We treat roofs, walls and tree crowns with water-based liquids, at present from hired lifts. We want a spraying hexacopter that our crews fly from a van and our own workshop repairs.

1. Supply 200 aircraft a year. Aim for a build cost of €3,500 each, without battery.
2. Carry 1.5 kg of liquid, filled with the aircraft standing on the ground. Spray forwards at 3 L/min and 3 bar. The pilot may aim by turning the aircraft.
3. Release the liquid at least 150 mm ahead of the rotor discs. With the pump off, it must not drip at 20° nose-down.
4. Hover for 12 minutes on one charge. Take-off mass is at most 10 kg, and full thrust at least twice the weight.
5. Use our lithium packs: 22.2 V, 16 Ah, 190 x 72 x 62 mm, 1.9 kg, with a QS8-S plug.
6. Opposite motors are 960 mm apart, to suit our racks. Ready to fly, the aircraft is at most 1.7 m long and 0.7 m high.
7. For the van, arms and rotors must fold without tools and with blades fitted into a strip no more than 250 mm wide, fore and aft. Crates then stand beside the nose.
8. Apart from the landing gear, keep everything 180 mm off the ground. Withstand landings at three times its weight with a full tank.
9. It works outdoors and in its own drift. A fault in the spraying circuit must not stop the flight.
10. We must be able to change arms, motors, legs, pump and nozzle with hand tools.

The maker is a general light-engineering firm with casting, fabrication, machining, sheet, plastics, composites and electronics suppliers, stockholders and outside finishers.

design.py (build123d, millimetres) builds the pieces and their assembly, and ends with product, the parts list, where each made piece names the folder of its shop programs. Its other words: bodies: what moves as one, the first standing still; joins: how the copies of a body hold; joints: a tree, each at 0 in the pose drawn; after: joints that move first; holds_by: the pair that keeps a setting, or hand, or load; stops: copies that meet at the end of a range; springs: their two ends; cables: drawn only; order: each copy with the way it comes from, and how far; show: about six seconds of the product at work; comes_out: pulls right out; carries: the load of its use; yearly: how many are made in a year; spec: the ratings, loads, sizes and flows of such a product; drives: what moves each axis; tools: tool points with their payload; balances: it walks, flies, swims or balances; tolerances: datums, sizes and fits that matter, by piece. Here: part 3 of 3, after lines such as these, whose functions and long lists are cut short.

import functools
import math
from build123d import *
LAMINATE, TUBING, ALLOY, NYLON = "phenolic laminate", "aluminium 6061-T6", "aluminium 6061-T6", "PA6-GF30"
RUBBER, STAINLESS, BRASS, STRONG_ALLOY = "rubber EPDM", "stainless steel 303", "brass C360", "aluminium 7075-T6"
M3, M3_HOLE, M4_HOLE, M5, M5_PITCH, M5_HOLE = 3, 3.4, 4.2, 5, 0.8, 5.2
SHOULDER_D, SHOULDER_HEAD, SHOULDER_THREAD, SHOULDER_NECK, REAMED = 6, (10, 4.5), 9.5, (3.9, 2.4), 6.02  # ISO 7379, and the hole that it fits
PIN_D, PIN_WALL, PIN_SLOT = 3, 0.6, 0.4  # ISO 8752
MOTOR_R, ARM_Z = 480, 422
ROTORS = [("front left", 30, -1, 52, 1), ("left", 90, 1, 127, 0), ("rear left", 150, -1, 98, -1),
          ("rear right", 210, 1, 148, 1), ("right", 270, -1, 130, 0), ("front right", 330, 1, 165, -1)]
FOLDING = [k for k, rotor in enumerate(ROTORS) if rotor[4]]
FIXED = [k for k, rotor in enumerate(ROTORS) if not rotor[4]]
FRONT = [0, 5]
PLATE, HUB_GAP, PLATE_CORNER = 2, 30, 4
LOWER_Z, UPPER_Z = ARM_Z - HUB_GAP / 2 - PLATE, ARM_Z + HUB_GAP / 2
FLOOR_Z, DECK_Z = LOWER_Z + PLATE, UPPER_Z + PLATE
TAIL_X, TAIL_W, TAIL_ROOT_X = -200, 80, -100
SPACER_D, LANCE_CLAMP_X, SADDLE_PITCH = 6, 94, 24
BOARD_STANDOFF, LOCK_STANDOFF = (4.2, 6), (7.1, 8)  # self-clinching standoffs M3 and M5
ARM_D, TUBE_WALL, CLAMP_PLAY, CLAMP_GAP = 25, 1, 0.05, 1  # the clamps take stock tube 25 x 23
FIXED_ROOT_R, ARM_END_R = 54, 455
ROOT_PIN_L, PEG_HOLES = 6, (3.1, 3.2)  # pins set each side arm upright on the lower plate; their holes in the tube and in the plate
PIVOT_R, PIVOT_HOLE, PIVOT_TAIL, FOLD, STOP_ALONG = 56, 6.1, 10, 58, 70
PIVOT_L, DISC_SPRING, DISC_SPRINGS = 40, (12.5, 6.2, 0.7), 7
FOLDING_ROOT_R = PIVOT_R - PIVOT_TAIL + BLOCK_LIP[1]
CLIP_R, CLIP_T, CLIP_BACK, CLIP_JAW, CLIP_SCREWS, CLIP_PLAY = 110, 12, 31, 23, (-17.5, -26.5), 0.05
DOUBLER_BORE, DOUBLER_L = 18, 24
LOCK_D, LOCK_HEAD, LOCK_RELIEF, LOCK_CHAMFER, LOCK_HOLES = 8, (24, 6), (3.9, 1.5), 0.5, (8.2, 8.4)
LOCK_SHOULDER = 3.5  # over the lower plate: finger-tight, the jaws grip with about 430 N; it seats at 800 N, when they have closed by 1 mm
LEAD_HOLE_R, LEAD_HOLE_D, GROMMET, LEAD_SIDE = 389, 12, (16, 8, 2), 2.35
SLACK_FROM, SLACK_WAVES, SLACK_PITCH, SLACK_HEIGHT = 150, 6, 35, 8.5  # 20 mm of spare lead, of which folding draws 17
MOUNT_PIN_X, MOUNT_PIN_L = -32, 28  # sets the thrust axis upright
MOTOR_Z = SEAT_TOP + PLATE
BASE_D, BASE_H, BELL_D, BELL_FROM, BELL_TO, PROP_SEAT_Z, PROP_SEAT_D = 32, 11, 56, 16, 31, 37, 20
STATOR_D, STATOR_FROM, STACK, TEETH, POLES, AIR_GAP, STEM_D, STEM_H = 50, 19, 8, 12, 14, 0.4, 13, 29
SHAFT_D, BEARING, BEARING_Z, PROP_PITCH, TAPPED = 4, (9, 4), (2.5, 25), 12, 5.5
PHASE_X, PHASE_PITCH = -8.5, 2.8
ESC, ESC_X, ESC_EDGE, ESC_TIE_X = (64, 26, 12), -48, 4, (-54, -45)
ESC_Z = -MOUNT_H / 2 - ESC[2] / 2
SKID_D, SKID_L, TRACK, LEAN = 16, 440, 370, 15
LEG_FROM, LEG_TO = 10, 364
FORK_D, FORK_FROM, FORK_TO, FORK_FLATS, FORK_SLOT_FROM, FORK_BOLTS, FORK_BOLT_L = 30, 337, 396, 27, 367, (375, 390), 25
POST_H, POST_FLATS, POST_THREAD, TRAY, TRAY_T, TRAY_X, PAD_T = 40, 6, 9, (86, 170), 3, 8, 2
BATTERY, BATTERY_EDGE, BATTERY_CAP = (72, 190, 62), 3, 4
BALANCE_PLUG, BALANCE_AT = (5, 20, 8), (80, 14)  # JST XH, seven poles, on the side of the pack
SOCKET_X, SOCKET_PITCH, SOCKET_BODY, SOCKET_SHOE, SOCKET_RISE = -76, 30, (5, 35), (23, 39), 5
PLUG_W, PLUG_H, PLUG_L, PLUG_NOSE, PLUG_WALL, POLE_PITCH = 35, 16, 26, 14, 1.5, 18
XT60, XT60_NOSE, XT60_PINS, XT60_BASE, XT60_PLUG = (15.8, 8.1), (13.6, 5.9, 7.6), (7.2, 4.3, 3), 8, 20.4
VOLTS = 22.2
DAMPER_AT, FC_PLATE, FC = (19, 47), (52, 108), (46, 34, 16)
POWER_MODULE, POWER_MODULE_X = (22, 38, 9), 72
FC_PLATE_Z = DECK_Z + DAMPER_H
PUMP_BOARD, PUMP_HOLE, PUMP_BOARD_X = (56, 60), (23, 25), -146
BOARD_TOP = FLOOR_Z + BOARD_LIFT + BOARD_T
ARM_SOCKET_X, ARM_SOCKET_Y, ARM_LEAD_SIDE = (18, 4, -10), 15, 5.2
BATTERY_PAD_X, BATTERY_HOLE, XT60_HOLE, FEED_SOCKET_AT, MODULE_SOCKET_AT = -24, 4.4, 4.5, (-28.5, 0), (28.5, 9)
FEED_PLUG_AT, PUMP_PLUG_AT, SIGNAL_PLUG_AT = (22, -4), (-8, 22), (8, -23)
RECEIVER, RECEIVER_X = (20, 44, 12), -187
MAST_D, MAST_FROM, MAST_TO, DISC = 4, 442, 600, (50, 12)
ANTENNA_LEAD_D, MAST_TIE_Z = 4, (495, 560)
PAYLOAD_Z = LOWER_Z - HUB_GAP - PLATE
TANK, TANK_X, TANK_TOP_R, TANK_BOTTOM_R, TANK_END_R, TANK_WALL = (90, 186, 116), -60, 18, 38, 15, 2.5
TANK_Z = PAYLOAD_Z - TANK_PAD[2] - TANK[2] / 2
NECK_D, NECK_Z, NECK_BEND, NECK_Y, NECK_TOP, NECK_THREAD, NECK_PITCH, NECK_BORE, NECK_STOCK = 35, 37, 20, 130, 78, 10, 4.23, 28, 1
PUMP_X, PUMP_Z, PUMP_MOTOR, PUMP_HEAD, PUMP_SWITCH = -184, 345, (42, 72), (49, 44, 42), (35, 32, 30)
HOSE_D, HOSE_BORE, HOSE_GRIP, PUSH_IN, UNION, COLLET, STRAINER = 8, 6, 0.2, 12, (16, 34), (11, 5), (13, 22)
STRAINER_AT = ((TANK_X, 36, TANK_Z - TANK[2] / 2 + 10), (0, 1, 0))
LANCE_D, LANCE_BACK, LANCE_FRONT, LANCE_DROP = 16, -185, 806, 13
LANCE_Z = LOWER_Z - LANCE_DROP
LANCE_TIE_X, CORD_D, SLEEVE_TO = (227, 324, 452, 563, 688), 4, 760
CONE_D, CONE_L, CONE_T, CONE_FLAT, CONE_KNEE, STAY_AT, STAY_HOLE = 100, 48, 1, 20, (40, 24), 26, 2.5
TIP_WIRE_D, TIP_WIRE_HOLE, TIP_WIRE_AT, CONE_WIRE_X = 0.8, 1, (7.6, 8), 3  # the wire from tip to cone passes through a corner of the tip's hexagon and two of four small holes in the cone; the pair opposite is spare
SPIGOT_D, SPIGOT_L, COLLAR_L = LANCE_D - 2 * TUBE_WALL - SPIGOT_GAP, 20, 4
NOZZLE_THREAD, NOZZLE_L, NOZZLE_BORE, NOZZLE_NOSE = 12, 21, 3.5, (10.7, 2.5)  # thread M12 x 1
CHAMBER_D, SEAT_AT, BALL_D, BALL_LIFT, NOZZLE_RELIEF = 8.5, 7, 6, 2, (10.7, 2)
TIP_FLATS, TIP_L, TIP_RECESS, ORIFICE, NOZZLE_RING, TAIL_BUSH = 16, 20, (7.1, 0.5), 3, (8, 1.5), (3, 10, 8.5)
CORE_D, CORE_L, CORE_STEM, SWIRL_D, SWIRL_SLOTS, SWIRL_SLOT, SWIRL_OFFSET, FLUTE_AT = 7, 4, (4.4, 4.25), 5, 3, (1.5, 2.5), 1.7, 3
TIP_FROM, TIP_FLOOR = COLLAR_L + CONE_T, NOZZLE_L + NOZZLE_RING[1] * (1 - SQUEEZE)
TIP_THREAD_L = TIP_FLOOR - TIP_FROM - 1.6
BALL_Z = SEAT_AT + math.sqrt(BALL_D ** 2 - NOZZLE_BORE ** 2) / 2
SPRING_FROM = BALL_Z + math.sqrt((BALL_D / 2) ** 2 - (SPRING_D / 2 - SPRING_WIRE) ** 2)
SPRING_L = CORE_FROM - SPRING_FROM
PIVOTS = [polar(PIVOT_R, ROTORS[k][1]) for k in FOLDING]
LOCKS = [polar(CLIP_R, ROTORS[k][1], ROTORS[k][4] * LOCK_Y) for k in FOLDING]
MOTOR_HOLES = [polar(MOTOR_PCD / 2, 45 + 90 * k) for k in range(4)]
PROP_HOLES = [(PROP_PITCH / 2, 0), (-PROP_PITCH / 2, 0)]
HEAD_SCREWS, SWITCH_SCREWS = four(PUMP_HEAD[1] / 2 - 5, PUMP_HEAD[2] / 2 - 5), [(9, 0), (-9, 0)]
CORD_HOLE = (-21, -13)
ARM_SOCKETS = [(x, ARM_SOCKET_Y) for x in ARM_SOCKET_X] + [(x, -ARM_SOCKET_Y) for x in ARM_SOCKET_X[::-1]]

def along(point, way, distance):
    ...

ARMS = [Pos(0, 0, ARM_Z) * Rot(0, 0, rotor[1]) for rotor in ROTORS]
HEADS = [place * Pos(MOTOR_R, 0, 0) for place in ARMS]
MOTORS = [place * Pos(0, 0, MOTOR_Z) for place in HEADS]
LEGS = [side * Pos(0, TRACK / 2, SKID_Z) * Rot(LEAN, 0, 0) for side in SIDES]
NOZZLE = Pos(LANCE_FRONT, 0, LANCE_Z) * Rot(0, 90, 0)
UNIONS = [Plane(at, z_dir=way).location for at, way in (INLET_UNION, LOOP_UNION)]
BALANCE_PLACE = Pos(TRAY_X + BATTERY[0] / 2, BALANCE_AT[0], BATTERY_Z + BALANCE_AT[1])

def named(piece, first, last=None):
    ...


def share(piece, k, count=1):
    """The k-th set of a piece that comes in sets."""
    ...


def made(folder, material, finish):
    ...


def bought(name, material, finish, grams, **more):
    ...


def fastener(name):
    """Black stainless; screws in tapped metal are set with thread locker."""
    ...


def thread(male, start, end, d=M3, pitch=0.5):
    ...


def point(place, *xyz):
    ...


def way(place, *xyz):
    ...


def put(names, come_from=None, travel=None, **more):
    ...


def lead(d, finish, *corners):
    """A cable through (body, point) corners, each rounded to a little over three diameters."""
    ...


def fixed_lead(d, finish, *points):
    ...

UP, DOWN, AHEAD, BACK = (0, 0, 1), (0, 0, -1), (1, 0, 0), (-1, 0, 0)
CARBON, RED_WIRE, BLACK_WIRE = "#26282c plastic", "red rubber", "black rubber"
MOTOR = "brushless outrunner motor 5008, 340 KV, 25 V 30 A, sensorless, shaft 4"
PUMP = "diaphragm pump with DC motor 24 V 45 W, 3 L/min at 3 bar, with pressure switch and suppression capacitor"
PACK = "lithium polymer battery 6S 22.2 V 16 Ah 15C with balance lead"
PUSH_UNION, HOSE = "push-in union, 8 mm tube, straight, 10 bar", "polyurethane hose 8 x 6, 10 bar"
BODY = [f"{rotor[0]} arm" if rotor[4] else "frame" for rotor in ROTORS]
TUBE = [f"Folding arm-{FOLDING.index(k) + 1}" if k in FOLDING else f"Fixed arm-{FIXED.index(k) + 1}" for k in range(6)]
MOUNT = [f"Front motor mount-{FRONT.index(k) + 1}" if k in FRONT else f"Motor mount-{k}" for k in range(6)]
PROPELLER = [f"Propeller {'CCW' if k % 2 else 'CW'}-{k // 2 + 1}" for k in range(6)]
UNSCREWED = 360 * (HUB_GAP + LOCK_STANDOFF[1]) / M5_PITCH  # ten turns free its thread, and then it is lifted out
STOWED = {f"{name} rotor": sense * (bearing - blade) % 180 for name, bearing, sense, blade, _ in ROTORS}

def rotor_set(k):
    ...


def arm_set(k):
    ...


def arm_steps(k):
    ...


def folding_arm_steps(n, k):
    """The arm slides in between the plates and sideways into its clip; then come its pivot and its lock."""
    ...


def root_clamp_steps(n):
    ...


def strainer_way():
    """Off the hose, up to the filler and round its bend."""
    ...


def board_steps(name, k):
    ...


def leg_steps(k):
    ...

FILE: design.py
def arm_leads(k):
    """Supply from the arm's plug and throttle from the flight controller, through the tube to the speed controller, and its three phases up to the windings."""
    body, folds = BODY[k], k in FOLDING
    root = FOLDING_ROOT_R if folds else FIXED_ROOT_R
    tail, nose = MOTOR_R + ESC_X - ESC[0] / 2, ESC_X + ESC[0] / 2
    waves = [(SLACK_FROM + (n + 0.5) * SLACK_PITCH, SLACK_HEIGHT * (-1) ** n) for n in range(SLACK_WAVES)] + [(SLACK_FROM + SLACK_WAVES * SLACK_PITCH, 0)]
    run = [(SLACK_FROM, 0), *waves * folds, (LEAD_HOLE_R, 0), (LEAD_HOLE_R, ESC_Z), (tail, ESC_Z)]
    end, out = (-1 if k in (2, 3) else 1), (1 if k < 3 else -1)
    boot = Pos(*ARM_SOCKETS[k], BOOT_Z) * Rot(0, 0, 90 - 90 * end if folds else 90 * out)
    face = XT60[1] / 2 if folds else XT60[0] / 2
    plus = -end * out if folds else 1  # the side on which red leaves the plug; from the right, the pair makes half a twist in the doubler
    leads = []
    for side, finish in ((1, RED_WIRE), (-1, BLACK_WIRE)):
        twist = [(CLIP_R - DOUBLER_L / 2, 0, 2 * side - 1), (CLIP_R + DOUBLER_L / 2, side * LEAD_SIDE, 0)] if plus < 0 else []
        leads.append(lead(3, finish, *[("frame", point(boot, face + reach, plus * side * 1.8 + folds * end * out, 0)) for reach in (0, 7.5 if folds else 5.5)],
                          ("frame", point(ARMS[k], 42, plus * side * ARM_LEAD_SIDE, 1)), *[(body, point(ARMS[k], *p)) for p in ((root + 30, plus * side * 6, 0), *twist)],
                          *[(body, point(ARMS[k], r, side * LEAD_SIDE, z)) for r, z in run]))
    y, drop = out * (10 if k in FRONT else 13), end * (FC[0] / 2 + 7)
    if folds:
        side = -ROTORS[k][4] * ARM_LEAD_SIDE
        down = [(drop + 3 * end, y, FC_Z), (drop + 5 * end, y, ARM_Z + 6), point(ARMS[k], root - 2, side, 6)]
    else:
        side = 0
        down = [(drop, y, FC_Z), (drop, out * 25, DECK_Z + 6), (drop - 6, out * 31, ARM_Z + 10), point(ARMS[k], root - 12, 0, 8), point(ARMS[k], root, 0, 6)]
    leads.append(lead(1.6, "white rubber", *[("frame", p) for p in ((end * (FC[0] / 2 - 1), y, FC_Z), *down)], (body, point(ARMS[k], root + 30, side, 5)), (body, point(ARMS[k], CLIP_R, 0, 5)),
                      *[(body, point(ARMS[k], r, 0, z)) for r, z in run]))
    for y, finish in zip((-PHASE_PITCH, 0, PHASE_PITCH), (RED_WIRE, BLACK_WIRE, "blue rubber")):
        leads.append(lead(2.4, finish, *[(body, point(HEADS[k], x, y, z)) for x, z in ((nose, ESC_Z), (PHASE_X, ESC_Z), (PHASE_X, MOTOR_Z + STATOR_FROM))]))
    return leads


FC_Z, POLE_Z, BOOT_Z = FC_PLATE_Z + PLATE + FC[2] / 2, DECK_Z + SOCKET_RISE + PLUG_H / 2, BOARD_TOP + XT60_BASE + XT60_PLUG - 2.3
CORD_Z, CONE_X = LANCE_Z - (LANCE_D + CORD_D) / 2, LANCE_FRONT + COLLAR_L


def pump_board_point(at, dx=0, dy=0, dz=0):
    return PUMP_BOARD_X + at[0] + dx, at[1] + dy, BOARD_TOP + dz


def hub_leads():
    leads = []
    for side, finish in ((-1, RED_WIRE), (1, BLACK_WIRE)):
        pole, bow, pin, feed_z = side * POLE_PITCH / 2, side * 3, side * 2, UPPER_Z - 5
        pump_x, module_y = pump_board_point(PUMP_PLUG_AT, pin)[0], MODULE_SOCKET_AT[1] + side * 1.25
        leads += [
            fixed_lead(5.5, finish, (TRAY_X + side * 6, BATTERY[1] / 2 + 2.5, 514 + bow), (TRAY_X + side * 6, 118 + bow, 514 + bow), (-38 - bow, 118 + bow, 505), (-38 - bow, pole - 14, 492),
                       (-115, pole - 24, 492), (-115, pole, POLE_Z), (SOCKET_X + SOCKET_BODY[0] - PLUG_L, pole, POLE_Z)),
            fixed_lead(5.5, finish, (SOCKET_X + SOCKET_BODY[1], pole, POLE_Z), (BATTERY_PAD_X + 0.1, pole, POLE_Z), (BATTERY_PAD_X, pole, BOARD_TOP)),
            fixed_lead(2, finish, *[(FEED_SOCKET_AT[0], -pin, z) for z in (BOARD_TOP, feed_z)], pump_board_point(FEED_PLUG_AT, dy=-pin, dz=feed_z - BOARD_TOP), pump_board_point(FEED_PLUG_AT, dy=-pin)),
            fixed_lead(1.4, finish, *[(MODULE_SOCKET_AT[0], module_y, z) for z in (BOARD_TOP, ARM_Z + 2)], (42, module_y - 4, ARM_Z + 2), *[(POWER_MODULE_X, module_y - 4, z) for z in (ARM_Z + 2, DECK_Z)]),
            fixed_lead(2, finish, pump_board_point(PUMP_PLUG_AT, pin), pump_board_point(PUMP_PLUG_AT, pin, dz=18), (pump_x, TAIL_W / 2 + 5, BOARD_TOP + 18),
                       (pump_x, TAIL_W / 2 + 5, PUMP_Z), (pump_x, PUMP_MOTOR[0] / 2, PUMP_Z))]
    balance = point(BALANCE_PLACE, BALANCE_PLUG[0] / 2, 0, BALANCE_PLUG[2] / 2)
    return leads + [
        fixed_lead(2.4, "white rubber", (30, BATTERY[1] / 2 + 1.5, 532), (30, 108, 532), (50, 108, 532), balance + (0, 0, 24), balance),
        fixed_lead(2.4, BLACK_WIRE, (POWER_MODULE_X - 6, -5, DECK_Z + POWER_MODULE[2]), (POWER_MODULE_X - 6, -5, FC_Z), (FC[0] / 2 - 1, -5, FC_Z)),
        fixed_lead(2.4, BLACK_WIRE, pump_board_point(SIGNAL_PLUG_AT), pump_board_point(SIGNAL_PLUG_AT, dz=40), (-100, -30, 452), (-60, -20, FC_Z + 3), (-38, -3, FC_Z + 3), (1 - FC[0] / 2, -3, FC_Z + 3)),
        fixed_lead(1.6, BLACK_WIRE, (RECEIVER_X + 5, 12, FLOOR_Z + RECEIVER[2]), (RECEIVER_X + 5, 12, 430), (-125, 22, 438), (-100, 28, 452),
                   (-60, 20, FC_Z + 3), (-38, 3, FC_Z + 3), (1 - FC[0] / 2, 3, FC_Z + 3)),
        fixed_lead(1.2, "grey plastic", (RECEIVER_X - 7, -18, FLOOR_Z + RECEIVER[2]), (RECEIVER_X - 18, -24, 440), (-240, -28, 489)),
        fixed_lead(ANTENNA_LEAD_D, BLACK_WIRE, (LANCE_CLAMP_X + DISC[0] / 2, 0, 609), (150, 0, 615), (143, 0, 589),
                   *[(LANCE_CLAMP_X + (MAST_D + ANTENNA_LEAD_D) / 2, 0, z) for z in (578, 473)], (138, -3, 436), (118, 0, ARM_Z), (37, 0, ARM_Z), (37, 0, FC_Z), (FC[0] / 2 - 1, 0, FC_Z))]


def tether():
    """A slack, sleeved pair of cords from the payload plate to the cone, which they catch if the tip comes off. They part at the last tie; their knots are not drawn"""
    last = LANCE_TIE_X[-1] + 4
    cords = [fixed_lead(CORD_D, BLACK_WIRE, (*CORD_HOLE, PAYLOAD_Z), (*CORD_HOLE, LANCE_Z - 2), (30, -14, 376), (LANCE_CLAMP_X, -22, 381), (160, -12, 398), (200, -7, 379),
                        (LANCE_TIE_X[0] - 8, 0, CORD_Z), (last, 0, CORD_Z))]
    for rise, corners in ((1, [(last + 7, -8, CORD_Z + 1), (last + 19, -12, LANCE_Z + 4)]), (-1, [(last + 25, 0, CORD_Z - 1)])):
        corner, eye = Vector(corners[-1]), Vector(CONE_X + STAY_AT, 0, LANCE_Z + rise * (CONE_KNEE[0] + 3))
        step = corner + (eye - corner) * (SLEEVE_TO - corner.X) / (eye.X - corner.X)
        cords += [fixed_lead(CORD_D, BLACK_WIRE, (last, 0, CORD_Z), *corners, step), fixed_lead(2.4, BLACK_WIRE, step, eye)]
    return cords


def tip_wire():
    """Ties the nozzle tip to the cone, clear of the spray. Each end is twisted back on the wire; the twists are not drawn"""
    x, z, eye_z, outside = TIP_WIRE_AT[0], TIP_FROM + TIP_WIRE_AT[1], COLLAR_L + STAY_AT, CONE_KNEE[0] + 6
    corners = [(x, -4.5, z), (x, 7, z), (CONE_WIRE_X, 35, eye_z), (CONE_WIRE_X, outside, eye_z), (-CONE_WIRE_X, outside, eye_z), (-CONE_WIRE_X, 38, eye_z)]
    return fixed_lead(TIP_WIRE_D, "stainless steel", *[point(NOZZLE, *corner) for corner in corners])


product = {
    "name": "Spraying hexacopter drone",
    "yearly": 200,
    "pieces": {
        "Lower plate": made("lower_plate", STRONG_ALLOY, "black anodised"),
        "Upper plate": made("upper_plate", STRONG_ALLOY, "black anodised"),
        "Payload plate": made("payload_plate", ALLOY, "black anodised"),
        "Battery tray": made("battery_tray", LAMINATE, CARBON),
        "Controller plate": made("controller_plate", LAMINATE, CARBON),
        "Motor plate": made("motor_plate", ALLOY, "black anodised"),
        "Centre ring": made("centre_ring", ALLOY, "#e8781a anodised"),
        "Root clamp": made("root_clamp", ALLOY, "black anodised"),
        "Pivot block": made("pivot_block", NYLON, "black plastic"),
        "Arm clip": made("arm_clip", STRONG_ALLOY, "black anodised"),
        "Fixed arm": made("fixed_arm", TUBING, "black anodised"),
        "Folding arm": made("folding_arm", TUBING, "black anodised"),
        "Arm doubler": made("arm_doubler", ALLOY, "aluminium"),
        "Lock screw": {**made("lock_screw", STRONG_ALLOY, "black anodised"), "threads": [thread(True, (0, 0, -LOCK_STANDOFF[1]), (0, 0, LOCK_SHOULDER - LOCK_RELIEF[1]), M5, M5_PITCH)]},
        "Front motor mount": made("motor_mount", ALLOY, "#e8781a anodised"),
        "Motor mount": made("motor_mount", ALLOY, "black anodised"),
        "Propeller cap": made("propeller_cap", ALLOY, "black anodised"),
        "Leg bracket": made("leg_bracket", ALLOY, "black anodised"),
        "Leg fork": made("leg_fork", ALLOY, "black anodised"),
        "Tee": made("tee", NYLON, "black plastic"),
        "Front skid cap": made("skid_cap", RUBBER, "#e02a20 rubber"),
        "Rear skid cap": made("skid_cap", RUBBER, "black rubber"),
        "Battery post": made("battery_post", ALLOY, "aluminium"),
        "Battery pad": made("battery_pad", RUBBER, "black rubber"),
        "Power board": made("power_board", "FR4", "green"),
        "Board insulator": made("board_insulator", "PET", "clear"),
        "Pump board": made("pump_board", "FR4", "green"),
        "Mast foot": made("mast_foot", ALLOY, "aluminium"),
        "Antenna seat": made("antenna_seat", ALLOY, "black anodised"),
        "Tank": made("tank", "HDPE", "#e9e7d6 plastic"),
        "Tank outlet": made("tank_outlet", RUBBER, "black rubber"),
        "Tank pad": made("tank_pad", RUBBER, "black rubber"),
        "Lance": made("lance", ALLOY, "aluminium"),
        "Lance saddle": made("lance_saddle", ALLOY, "black anodised"),
        "Saddle cap": made("saddle_cap", ALLOY, "black anodised"),
        "Tail bush": made("tail_bush", ALLOY, "black anodised"),
        "Nozzle body": {**made("nozzle_body", STAINLESS, "stainless steel"), "threads": [thread(True, (0, 0, NOZZLE_L - NOZZLE_NOSE[1]), (0, 0, COLLAR_L + NOZZLE_RELIEF[1]), NOZZLE_THREAD, 1)]},
        "Nozzle tip": {**made("nozzle_tip", BRASS, "brass"), "threads": [thread(False, (0, 0, 0), (0, 0, TIP_THREAD_L), NOZZLE_THREAD, 1)]},
        "Swirl core": made("swirl_core", BRASS, "brass"),
        "Valve spring": made("valve_spring", "stainless steel 304", "stainless steel"),
        "Cone": made("cone", "aluminium 5052-H32", "black anodised"),
        "Motor base": bought(MOTOR, "aluminium", "black anodised", 24, threads=[thread(False, (x, y, 0), (x, y, TAPPED)) for x, y in MOTOR_HOLES]),
        "Motor windings": bought(MOTOR, "copper on silicon steel", "copper", 80),
        "Motor bearing": bought(MOTOR, "steel", "steel", 1),
        "Motor bell": bought(MOTOR, "aluminium and steel", "#34333a anodised", 58, threads=[thread(False, (x, y, PROP_SEAT_Z), (x, y, PROP_SEAT_Z - TAPPED)) for x, y in PROP_HOLES]),
        "Motor shaft": bought(MOTOR, "steel", "steel", 4),
        "Propeller CW": bought("carbon propeller 17 x 5.5 inch, clockwise", "carbon fibre", CARBON, 28),

        "Propeller CCW": bought("carbon propeller 17 x 5.5 inch, anticlockwise", "carbon fibre", CARBON, 28),
        "Speed controller": bought("brushless speed controller (ESC) 40 A, 6S 25 V, opto, sleeved", "circuit board", "black plastic", 35),
        "Flight controller": bought("flight controller 5 V 2 W with gyroscopes, accelerometers, barometer and two diode-fed power inputs", "plastic", "#e8781a plastic", 32),
        "Power module": bought("potted power module, 25 V to 5 V 3 A, with battery voltage output", "plastic", "black plastic", 18),
        "Receiver": bought("radio receiver 2.4 GHz, 5 V 0.5 W, with whip aerial", "plastic", "black plastic", 14),
        "Antenna": bought("GNSS receiver and compass 5 V 0.3 W, 50 mm disc", "plastic", "#34363c plastic", 30),
        "Mast": bought(f"carbon rod {MAST_D} x {MAST_TO - MAST_FROM}", "carbon fibre", CARBON, 3),
        "Leg": bought(f"carbon tube {ARM_D} x {ARM_D - 2 * TUBE_WALL}, {LEG_TO - LEG_FROM} long", "carbon fibre", CARBON, 41),
        "Skid": bought(f"carbon tube {SKID_D} x {SKID_D - 2 * TUBE_WALL}, {SKID_L} long", "carbon fibre", CARBON, 32),
        "Battery": bought(PACK, "lithium polymer", "#d8dad4 plastic", 1860),
        "Battery guard": bought(PACK, "plastic", "#3c3e44 plastic", 20),
        "Balance plug": bought(PACK, "PA66", "white plastic", 1),
        "Power socket": bought("QS8-S anti-spark socket on its mounting shoe, 8 mm contacts, 300 A peak", "PA6", "#d99a1c plastic", 30),
        "Battery plug": bought("QS8-S anti-spark plug, 8 mm contacts, 300 A peak", "PA6", "#d99a1c plastic", 28),
        "Arm socket": bought("XT60 socket, upright, for circuit boards, 30 A, 60 A peak", "PA6", "yellow plastic", 3.5),
        "Arm plug": bought("XT60 plug with side boot, 30 A, 60 A peak", "PA6", "yellow plastic", 4.5),
        "Pump motor": bought(PUMP, "steel", "black paint", 220, threads=[thread(False, (0, y, z), (6, y, z)) for y, z in HEAD_SCREWS]),
        "Pump rotor": bought(PUMP, "copper on silicon steel", "copper", 130),
        "Pump head": bought(PUMP, "PP", "#cfcab4 plastic", 80, threads=[thread(False, (-PUMP_HEAD[0], y, z), (6 - PUMP_HEAD[0], y, z)) for y, z in SWITCH_SCREWS]),
        "Pump pressure switch": bought(PUMP, "PP", "black plastic", 25),
        "Tank cap": bought("screw cap 38-400 with seal and one-way air valve", "PP", "black plastic", 8),
        "Union": bought(PUSH_UNION, "PBT", "black plastic", 7),
        "Union collar": bought(PUSH_UNION, "POM", "#2238c8 plastic", 0.6),
        "Strainer": bought("weighted suction strainer, push-in, 8 mm tube", "stainless steel", "stainless steel", 12),
        "Suction hose": bought(HOSE, "TPU", "clear", 10, tube=HOSE_D),
        "Inlet hose": bought(HOSE + ", 0.1 m", "TPU", "clear", 3, tube=HOSE_D),
        "Loop hose": bought(HOSE + ", 0.4 m", "TPU", "clear", 10, tube=HOSE_D),
        "Lance hose": bought(HOSE + ", 1.15 m", "TPU", "clear", 30, tube=HOSE_D),
        "Hose clip": bought("crimp ferrule for 8 mm hose", "stainless steel", "stainless steel", 1),
        "Nozzle seal": {"bought": "ORING 8x1.5", "material": RUBBER, "finish": "black rubber"},
        "Lock ring": {"bought": "ORING 9x2", "material": RUBBER, "finish": "black rubber"},
        "Grommet": bought("rubber grommet for a 12 mm hole, 12 x 8, 1 mm panel", "rubber", "black rubber", 0.87, flexible=True),
        "Valve ball": {"bought": "BALL 6", "material": "stainless steel 316", "finish": "stainless steel"},
        "Battery strap": bought("hook-and-loop strap 20 x 400 with buckle, rubber-faced", "fabric", "black fabric", 11, flexible=True),
        "Tank strap": bought("hook-and-loop strap 20 x 500", "fabric", "black fabric", 10, flexible=True),
        "Tank band": bought("webbing band 8 x 650", "fabric", "black fabric", 4, flexible=True),
        "Neck strap": bought("cable tie 4.8 x 250, releasable, nylon, 220 N", "pa66", "black plastic", 1.4, flexible=True),
        "Controller tie": bought("cable tie 2.5 x 160, nylon, 80 N", "pa66", "black plastic", 0.45, flexible=True),
        **{name: bought("cable tie 2.5 x 100, nylon, 80 N", "pa66", "black plastic", 0.3, flexible=True) for name in ("Lance tie", "Mast tie")},
        "Damper": bought("hollow damping ball 12 x 12 for 6.5 holes in 2 mm plates, silicone 30 Shore A, 0.4 N/mm", "silicone", "black rubber", 0.6),
        **{name: bought("aluminium round spacer M3 x 30, threaded, outside 6", "aluminium", finish, 1.8, threads=[thread(False, (0, 0, 0), (0, 0, HUB_GAP))])
           for name, finish in (("Hub spacer", "black anodised"), ("Payload post", "aluminium"))},
        **{name: bought(f"shoulder screw {SHOULDER_D} x {length}, M5, ISO 7379, 12.9, zinc flake ISO 10683", "alloy steel 12.9", "zinc flake steel", grams,
                        threads=[thread(True, (0, 0, -SHOULDER_NECK[1]), (0, 0, -SHOULDER_THREAD), M5, M5_PITCH)])
           for name, length, grams in (("Pivot bolt", PIVOT_L, 12.5), ("Fork bolt", FORK_BOLT_L, 9.3))},
        "Pivot disc spring": bought(f"disc spring DIN 2093 A, 12.5 x 6.2 x 0.7, 660 N, stack of {DISC_SPRINGS} in series", "stainless spring steel 301", "stainless steel", 3.6),
        **{name: bought(f"slotted spring pin ISO 8752 {PIN_D} x {length}, heavy duty", "stainless spring steel 301", "stainless steel", grams, flexible=True)
           for name, length, grams in (("Mount pin", MOUNT_PIN_L, 0.9), ("Root pin", ROOT_PIN_L, 0.2))},
        **{name: {"bought": f"STANDOFF {size}", "material": "stainless steel 420", "finish": "stainless steel"}  # hardened, to clinch into the plate
           for name, size in (("Board standoff", "M3x6"), ("Socket standoff", "M3x6"), ("Lock standoff", "M5x8"))},
        **{name: fastener("ISO7380 M3x6") for name in ("Motor screw", "Socket screw", "Board screw")},
        "Nozzle screw": fastener("ISO7380 M2.5x3"),
        **{name: fastener("ISO7380 M3x10") for name in ("Spacer screw", "Plate screw", "Post screw", "Propeller screw", "Clip screw", "Foot screw")},
        "Tray screw": fastener("ISO10642 M3x10"),
        "Pump screw": fastener("ISO7380 M3x12"),
        **{name: fastener("ISO4762 M3x20") for name in ("Mount screw", "Saddle screw")},
        "Switch screw": fastener("ISO4762 M3x35"),
        "Pump head screw": fastener("ISO4762 M3x50"),
        "Root bolt": fastener("ISO4762 M3x45"),
        **{name: fastener("ISO10511 M3") for name in ("Root nut", "Pump nut")},
        **{name: fastener("ISO7040 M5") for name in ("Pivot nut", "Fork nut")},
    },
    "bodies": {
        "frame": ["Lower plate-1"],
        **{BODY[k]: arm_set(k) + share("Pivot block", n) + share("Arm doubler", n) for n, k in enumerate(FOLDING)},
        **{f"{rotor[0]} rotor": rotor_set(k) + [PROPELLER[k]] + share("Propeller cap", k) + share("Propeller screw", k, 2) for k, rotor in enumerate(ROTORS)},
        **{f"{ROTORS[k][0]} lock": share("Lock screw", n) + share("Lock ring", n) for n, k in enumerate(FOLDING)},
        "tank cap": ["Tank cap-1"],
        "pump rotor": ["Pump rotor-1"],
        "ball": ["Valve ball-1"],
    },
    "joins": [
        *[[MOUNT[k], TUBE[k], "clamp"] for k in range(6)],
        *[[f"Root clamp-{4 * half + 2 * n + j + 1}", TUBE[k], "clamp"] for n, k in enumerate(FIXED) for half in (0, 1) for j in (0, 1)],
        *[[name, "Lance-1", "clamp"] for name in named("Lance saddle", 1, 2) + named("Saddle cap", 1, 2)],
        *[[name, "Lower plate-1", "press"] for name in named("Lock standoff", 1, 4) + named("Board standoff", 1, 8)],
        *[[name, "Upper plate-1", "press"] for name in named("Socket standoff", 1, 2)],
        *[[f"Mount pin-{k + 1}", MOUNT[k], "press"] for k in range(6)], *[[f"Root pin-{n}", f"Root clamp-{n}", "press"] for n in range(1, 5)],
        *[[name, plate, "snap"] for name in named("Damper", 1, 4) for plate in ("Upper plate-1", "Controller plate-1")],
        *[[name, "Power board-1", "solder"] for name in named("Arm socket", 1, 6)],
        *[[f"{end} skid cap-{n}", f"Skid-{n}", "press"] for end in ("Front", "Rear") for n in (1, 2)],
        *[[f"Grommet-{k + 1}", TUBE[k], "snap"] for k in range(6)],
        ["Tank outlet-1", "Tank-1", "press"], ["Suction hose-1", "Tank outlet-1", "press"], ["Lance hose-1", "Nozzle body-1", "press"], ["Hose clip-1", "Lance hose-1", "crimp"],
        *[[name, other, "tie"] for k in range(6) for name in share("Controller tie", k, 2) for other in (MOUNT[k], f"Speed controller-{k + 1}")],
        *[[name, "Lance-1", "tie"] for name in named("Lance tie", 1, 5)], *[[name, "Mast-1", "tie"] for name in named("Mast tie", 1, 2)],
        *[[name, other, "tie"] for name in named("Battery strap", 1, 2) for other in ("Battery-1", "Battery tray-1")],
        *[[name, other, "tie"] for name in ("Tank strap-1", "Neck strap-1") for other in ("Tank-1", "Payload plate-1")], ["Tank band-1", "Tank-1", "tie"],
        # Two-part epoxy, on abraded faces; each leg cures in a jig that holds its skid along the fork's bolt holes
        *[[f"{piece}-{n + 1}", TUBE[k], "glue"] for n, k in enumerate(FOLDING) for piece in ("Pivot block", "Arm doubler")],
        *[[f"{one}-{n}", f"{other}-{n}", "glue"] for n in (1, 2) for one, other in (("Leg", "Leg fork"), ("Leg", "Tee"), ("Skid", "Tee"))],
        ["Mast-1", "Mast foot-1", "glue"], ["Antenna seat-1", "Mast-1", "glue"], ["Tail bush-1", "Lance-1", "glue"],
        ["Battery pad-1", "Battery tray-1", "glue"], ["Tank pad-1", "Payload plate-1", "glue"], *[[f"Speed controller-{k + 1}", MOUNT[k], "glue"] for k in range(6)],
        ["Flight controller-1", "Controller plate-1", "glue"], ["Receiver-1", "Lower plate-1", "glue"], ["Antenna-1", "Antenna seat-1", "glue"],
        ["Power module-1", "Upper plate-1", "glue"], ["Board insulator-1", "Lower plate-1", "glue"],
        *[[name, "Battery-1", "glue"] for name in named("Battery guard", 1, 2)],
        *[[f"Union collar-{n}", f"Union-{n}", "press"] for n in (1, 2)], ["Battery plug-1", "Power socket-1", "press"], ["Strainer-1", "Suction hose-1", "press"],
        *[[f"Arm plug-{n}", f"Arm socket-{n}", "press"] for n in range(1, 7)],
        ["Suction hose-1", "Union-1", "press"], ["Inlet hose-1", "Union-1", "press"], ["Inlet hose-1", "Pump head-1", "press"],
        ["Loop hose-1", "Pump head-1", "press"], ["Loop hose-1", "Union-2", "press"], ["Lance hose-1", "Union-2", "press"],
    ],
    # The lock screw clamps an arm open. Unlocked or folded, the disc springs' friction holds it against about 6 N at the motor
    "joints": [
        *[{"name": f"{ROTORS[k][0]} lock", "type": "screw", "on": "frame", "moves": f"{ROTORS[k][0]} lock", "at": [*LOCKS[n], DECK_Z], "axis": UP, "pitch": M5_PITCH,
           "range": [0, UNSCREWED], "comes_out": True} for n, k in enumerate(FOLDING)],
        *[{"name": f"{ROTORS[k][0]} fold", "type": "hinge", "on": "frame", "moves": BODY[k], "at": [*PIVOTS[n], ARM_Z], "axis": [0, 0, ROTORS[k][4]], "range": [0, FOLD],
           "after": {f"{ROTORS[k][0]} lock": UNSCREWED, **{f"{ROTORS[j][0]} rotor": STOWED[f"{ROTORS[j][0]} rotor"] for j in (k, k + ROTORS[k][4])}},
           "holds_by": [f"Pivot block-{n + 1}", "Lower plate-1"]} for n, k in enumerate(FOLDING)],
        *[{"name": f"{rotor[0]} rotor", "type": "hinge", "on": BODY[k], "moves": f"{rotor[0]} rotor", "at": list(MOTORS[k].position), "axis": [0, 0, rotor[2]]} for k, rotor in enumerate(ROTORS)],
        {"name": "filler", "type": "screw", "on": "frame", "moves": "tank cap", "at": [TANK_X, NECK_Y, TANK_Z + NECK_TOP], "axis": UP, "pitch": NECK_PITCH, "range": [0, 900], "comes_out": True},
        {"name": "pump", "type": "hinge", "on": "frame", "moves": "pump rotor", "at": [PUMP_X, 0, PUMP_Z], "axis": AHEAD},
        {"name": "valve", "type": "slide", "on": "frame", "moves": "ball", "at": [LANCE_FRONT + BALL_Z, 0, LANCE_Z], "axis": AHEAD, "range": [0, BALL_LIFT], "holds_by": "load"},
    ],
    "stops": [
        *[{"joint": f"{ROTORS[k][0]} fold", "at": angle, "between": [TUBE[k], f"{stop}-{n + 1}"]} for n, k in enumerate(FOLDING) for angle, stop in ((0, "Arm clip"), (FOLD, "Hub spacer"))],
        {"joint": "valve", "at": 0, "between": ["Valve ball-1", "Nozzle body-1"]},
        {"joint": "valve", "at": BALL_LIFT, "between": ["Valve ball-1", "Swirl core-1"]},
    ],
    "springs": [{"copy": "Valve spring-1", "from": ["ball", [LANCE_FRONT + SPRING_FROM, 0, LANCE_Z]], "to": ["frame", [LANCE_FRONT + SPRING_FROM + SPRING_L, 0, LANCE_Z]]}],
    "drives": [
        *[{"joint": f"{rotor[0]} rotor", "by": [f"Motor windings-{k + 1}", f"Motor bell-{k + 1}"], "rated": 0.5, "peak": 0.8, "speed": 36000} for k, rotor in enumerate(ROTORS)],
        {"joint": "pump", "by": ["Pump motor-1", "Pump rotor-1"], "rated": 0.1, "peak": 0.25, "speed": 18000},
    ],
    "tools": [{"on": "Tank-1", "at": [TANK_X, 0, TANK_Z], "payload_kg": 1.5}],
    "balances": True,
    # 22.2 V, 50 A in hover and 185 A at the most: battery > 8 AWG > QS8-S plug (300 A peak; pulled, it isolates everything) > power board
    #   > a 40 A fuse and an XT60 plug for each arm > 14 AWG through the arm > 40 A speed controller > three 16 AWG phases > motor (30 A peak; back-EMF in place of an encoder, no brake)
    #   The pack has no protection chip, as is usual in flight: the fuses take a short in a branch, and the flight controller reads the voltage and lands
    # 5 V, 1 A: power board > a 2 A fuse of its own > power module (3 A) > four-core lead (5 V, ground, battery sense) > flight controller > receiver and antenna leads
    # 22.2 V, 2 A and 4.7 A at the pump's peak: power board > 10 A fuse > 18 AWG > pump board, with a 6.3 A fuse and the switching transistor > 18 AWG > pump
    # 5 V reserve, 1 A: pump board's converter > three-core lead (5 V, ground, pump command) > the flight controller's second input. It flies on either input alone
    # Throttle: flight controller > two-core lead through each arm > speed controller. The stop switch is on the transmitter: it disarms rotors and pump
    # Only the QS8-S socket's two leads are soldered to a board, on the bench. The small keyed plugs and the phases' 3.5 mm bullet plugs are not drawn
    "cables": [*[cable for k in range(6) for cable in arm_leads(k)], *hub_leads(), *tether(), tip_wire()],
    "order": [
        put(["Lower plate-1"]), put(named("Lock standoff", 1, 4), UP, 10), put(named("Board standoff", 1, 8), DOWN, 10),
        put(named("Payload post", 1, 6), DOWN, 10), put(named("Post screw", 1, 6), UP, 12),
        put(named("Hub spacer", 1, 8), UP, 10), put(named("Spacer screw", 1, 4), DOWN, 40),
        put(named("Arm clip", 1, 4), UP, 10), put(named("Clip screw", 1, 8), DOWN, 40), put(["Board insulator-1"], UP, 35),
        {"group": "power board", "steps": [put(["Power board-1"]), put(named("Arm socket", 1, 6), UP, 10)]}, *board_steps("@power board", 0),
        *[step for n in range(4) for step in root_clamp_steps(n)], *[arm_steps(k) for k in range(6)], *[put([f"@{ROTORS[k][0]} arm"], UP, 70) for k in FIXED],
        put(named("Root clamp", 5, 8), UP, 20), *board_steps("Pump board-1", 1), put(["Receiver-1"], UP, 10),
        {"group": "deck", "steps": [put(["Upper plate-1"]), put(named("Socket standoff", 1, 2), UP, 10)]},
        put(["@deck"], UP, 50), put(named("Spacer screw", 5, 10), UP, 20), put(named("Clip screw", 9, 16), UP, 20),
        put(named("Leg bracket", 1, 2), DOWN, 35), put(named("Root bolt", 1, 8), DOWN, 50), put(named("Root nut", 1, 4), UP, 12), put(named("Battery post", 1, 4), UP, 12),
        put(["Centre ring-1"], UP, 50), *[step for n, k in enumerate(FOLDING) for step in folding_arm_steps(n, k)],
        put(["Power socket-1"], UP, 10), put(named("Socket screw", 1, 2), UP, 25), put(named("Arm plug", 1, 6), UP, 25), put(["Power module-1"], UP, 10),
        put(named("Damper", 1, 4), UP, 10), put(["Controller plate-1"], UP, 35), put(["Flight controller-1"], UP, 30),
        put(["Battery tray-1"], UP, 10), put(named("Tray screw", 1, 4), UP, 12), put(["Battery pad-1"], UP, 10),
        put(["Mast foot-1"], UP, 50), put(named("Foot screw", 1, 2), UP, 40), put(["Mast-1"], UP, 20), put(["Antenna seat-1"], UP, 10), put(["Antenna-1"], UP, 10),
        put(named("Mast tie", 1, 2), in_place="tied"),
        # The hose is drawn out at the front, crimped on the barb there, and goes back in with the nozzle body
        {"group": "lance", "steps": [
            put(["Lance-1"]), put(["Tail bush-1"], BACK, 15), put(["Lance hose-1"], in_place="threaded"), put(["Hose clip-1"], AHEAD, 35), put(["Nozzle body-1"], AHEAD, 40),
            put(["Nozzle screw-1"], DOWN, 10), put(["Valve ball-1"], AHEAD, 20), put(["Valve spring-1"], AHEAD, 20), put(["Swirl core-1"], AHEAD, 15), put(["Nozzle seal-1"], AHEAD, 10),
            put(["Cone-1"], AHEAD, 15), put(["Nozzle tip-1"], AHEAD, 50)]},
        put(named("Lance saddle", 1, 2), DOWN, 20), put(named("Saddle screw", 1, 4), DOWN, 40), put(["@lance"], DOWN, 120),
        put(named("Saddle cap", 1, 2), DOWN, 20), put(named("Saddle screw", 5, 8), DOWN, 40), put(named("Lance tie", 1, 5), in_place="tied"),
        *[leg_steps(k) for k in (0, 1)], *[put([f"@leg {k + 1}"], way(LEGS[k], 0, 0, -1), 40) for k in (0, 1)],
        put(named("Fork bolt", 1, 4), AHEAD, 40), put(named("Fork nut", 1, 4), path=[(-10, 0, 0), (0, 0, -60)]),
        {"group": "payload", "steps": [put(["Payload plate-1"]), put(["Pump motor-1", "Pump rotor-1", "Pump head-1", "Pump pressure switch-1"], DOWN, 10),
                                       put(named("Pump head screw", 1, 4) + named("Switch screw", 1, 2), BACK, 90),
                                       put(named("Pump screw", 1, 4), UP, 15), put(named("Pump nut", 1, 4), DOWN, 50), put(["Tank pad-1"], DOWN, 10)]},
        put(["@payload"], DOWN, 100), put(named("Post screw", 7, 12), DOWN, 15),
        # The strainer is pushed onto the suction hose outside the neck, and drawn back in with it
        {"group": "tank", "steps": [put(["Tank-1"]), put(["Tank outlet-1"], (0, -1, 0), 10), put(["Suction hose-1"], in_place="threaded"),
                                    put(["Strainer-1"], path=strainer_way()), put(["Tank band-1"], in_place="tied")]},
        put(["@tank"], path=[(0, 0, -80), (-200, 0, 0)]), put(["Tank strap-1", "Neck strap-1"], in_place="tied"),
        put(["Tank cap-1"], UP, 12, lead=NECK_PITCH, at=[TANK_X, NECK_Y, TANK_Z + NECK_TOP]),
        *[put(share("Union", k) + share("Union collar", k), way(UNIONS[k], 0, 0, -1), 20) for k in (0, 1)], put(["Inlet hose-1", "Loop hose-1"], in_place="threaded"),
        put(["Battery-1", *named("Battery guard", 1, 2), "Balance plug-1"], UP, 20), put(named("Battery strap", 1, 2), in_place="tied"), put(["Battery plug-1"], BACK, 15),
        put(PROPELLER, UP, 15), put(named("Propeller cap", 1, 6), UP, 10), put(named("Propeller screw", 1, 12), UP, 15),
    ],
    "show": [
        {"move": {f"{rotor[0]} rotor": 720 for rotor in ROTORS}, "seconds": 1},
        {"move": {**{f"{rotor[0]} rotor": 2880 for rotor in ROTORS}, "pump": 1440, "valve": BALL_LIFT}, "seconds": 2.5, "steady": True},
        {"move": {**{name: 3240 + angle for name, angle in STOWED.items()}, "valve": 0}, "seconds": 1},
        {"move": {f"{ROTORS[k][0]} lock": UNSCREWED for k in FOLDING}, "seconds": 0.7},
        {"move": {f"{ROTORS[k][0]} fold": FOLD for k in FOLDING}, "seconds": 1.3},
    ],
    "tolerances": {"together": [["Leg fork", "Leg bracket"]]},
    "carries": [{"on": ["Tank-1"], "newtons": 15}],
    "spec": {
        "grams": 6500,
        "volts": VOLTS, "watts": 1100, "run_hours": 0.2, "use": "outdoor", "rpm": 4000,  # in hover
        "loads": [{"on": f"Motor base-{k + 1}", "newtons": 32, "way": UP} for k in (0, 1)],
        "flows": [{"of": "water", "bar": 3, "in": list(along(*STRAINER_AT, STRAINER[1] - 2)), "out": [LANCE_FRONT + TIP_FROM + TIP_L - 1, 0, LANCE_Z],
                   "open": {"valve": BALL_LIFT}, "shut": {"valve": 0}, "bore": SWIRL_SLOT[0]}],
    },
}
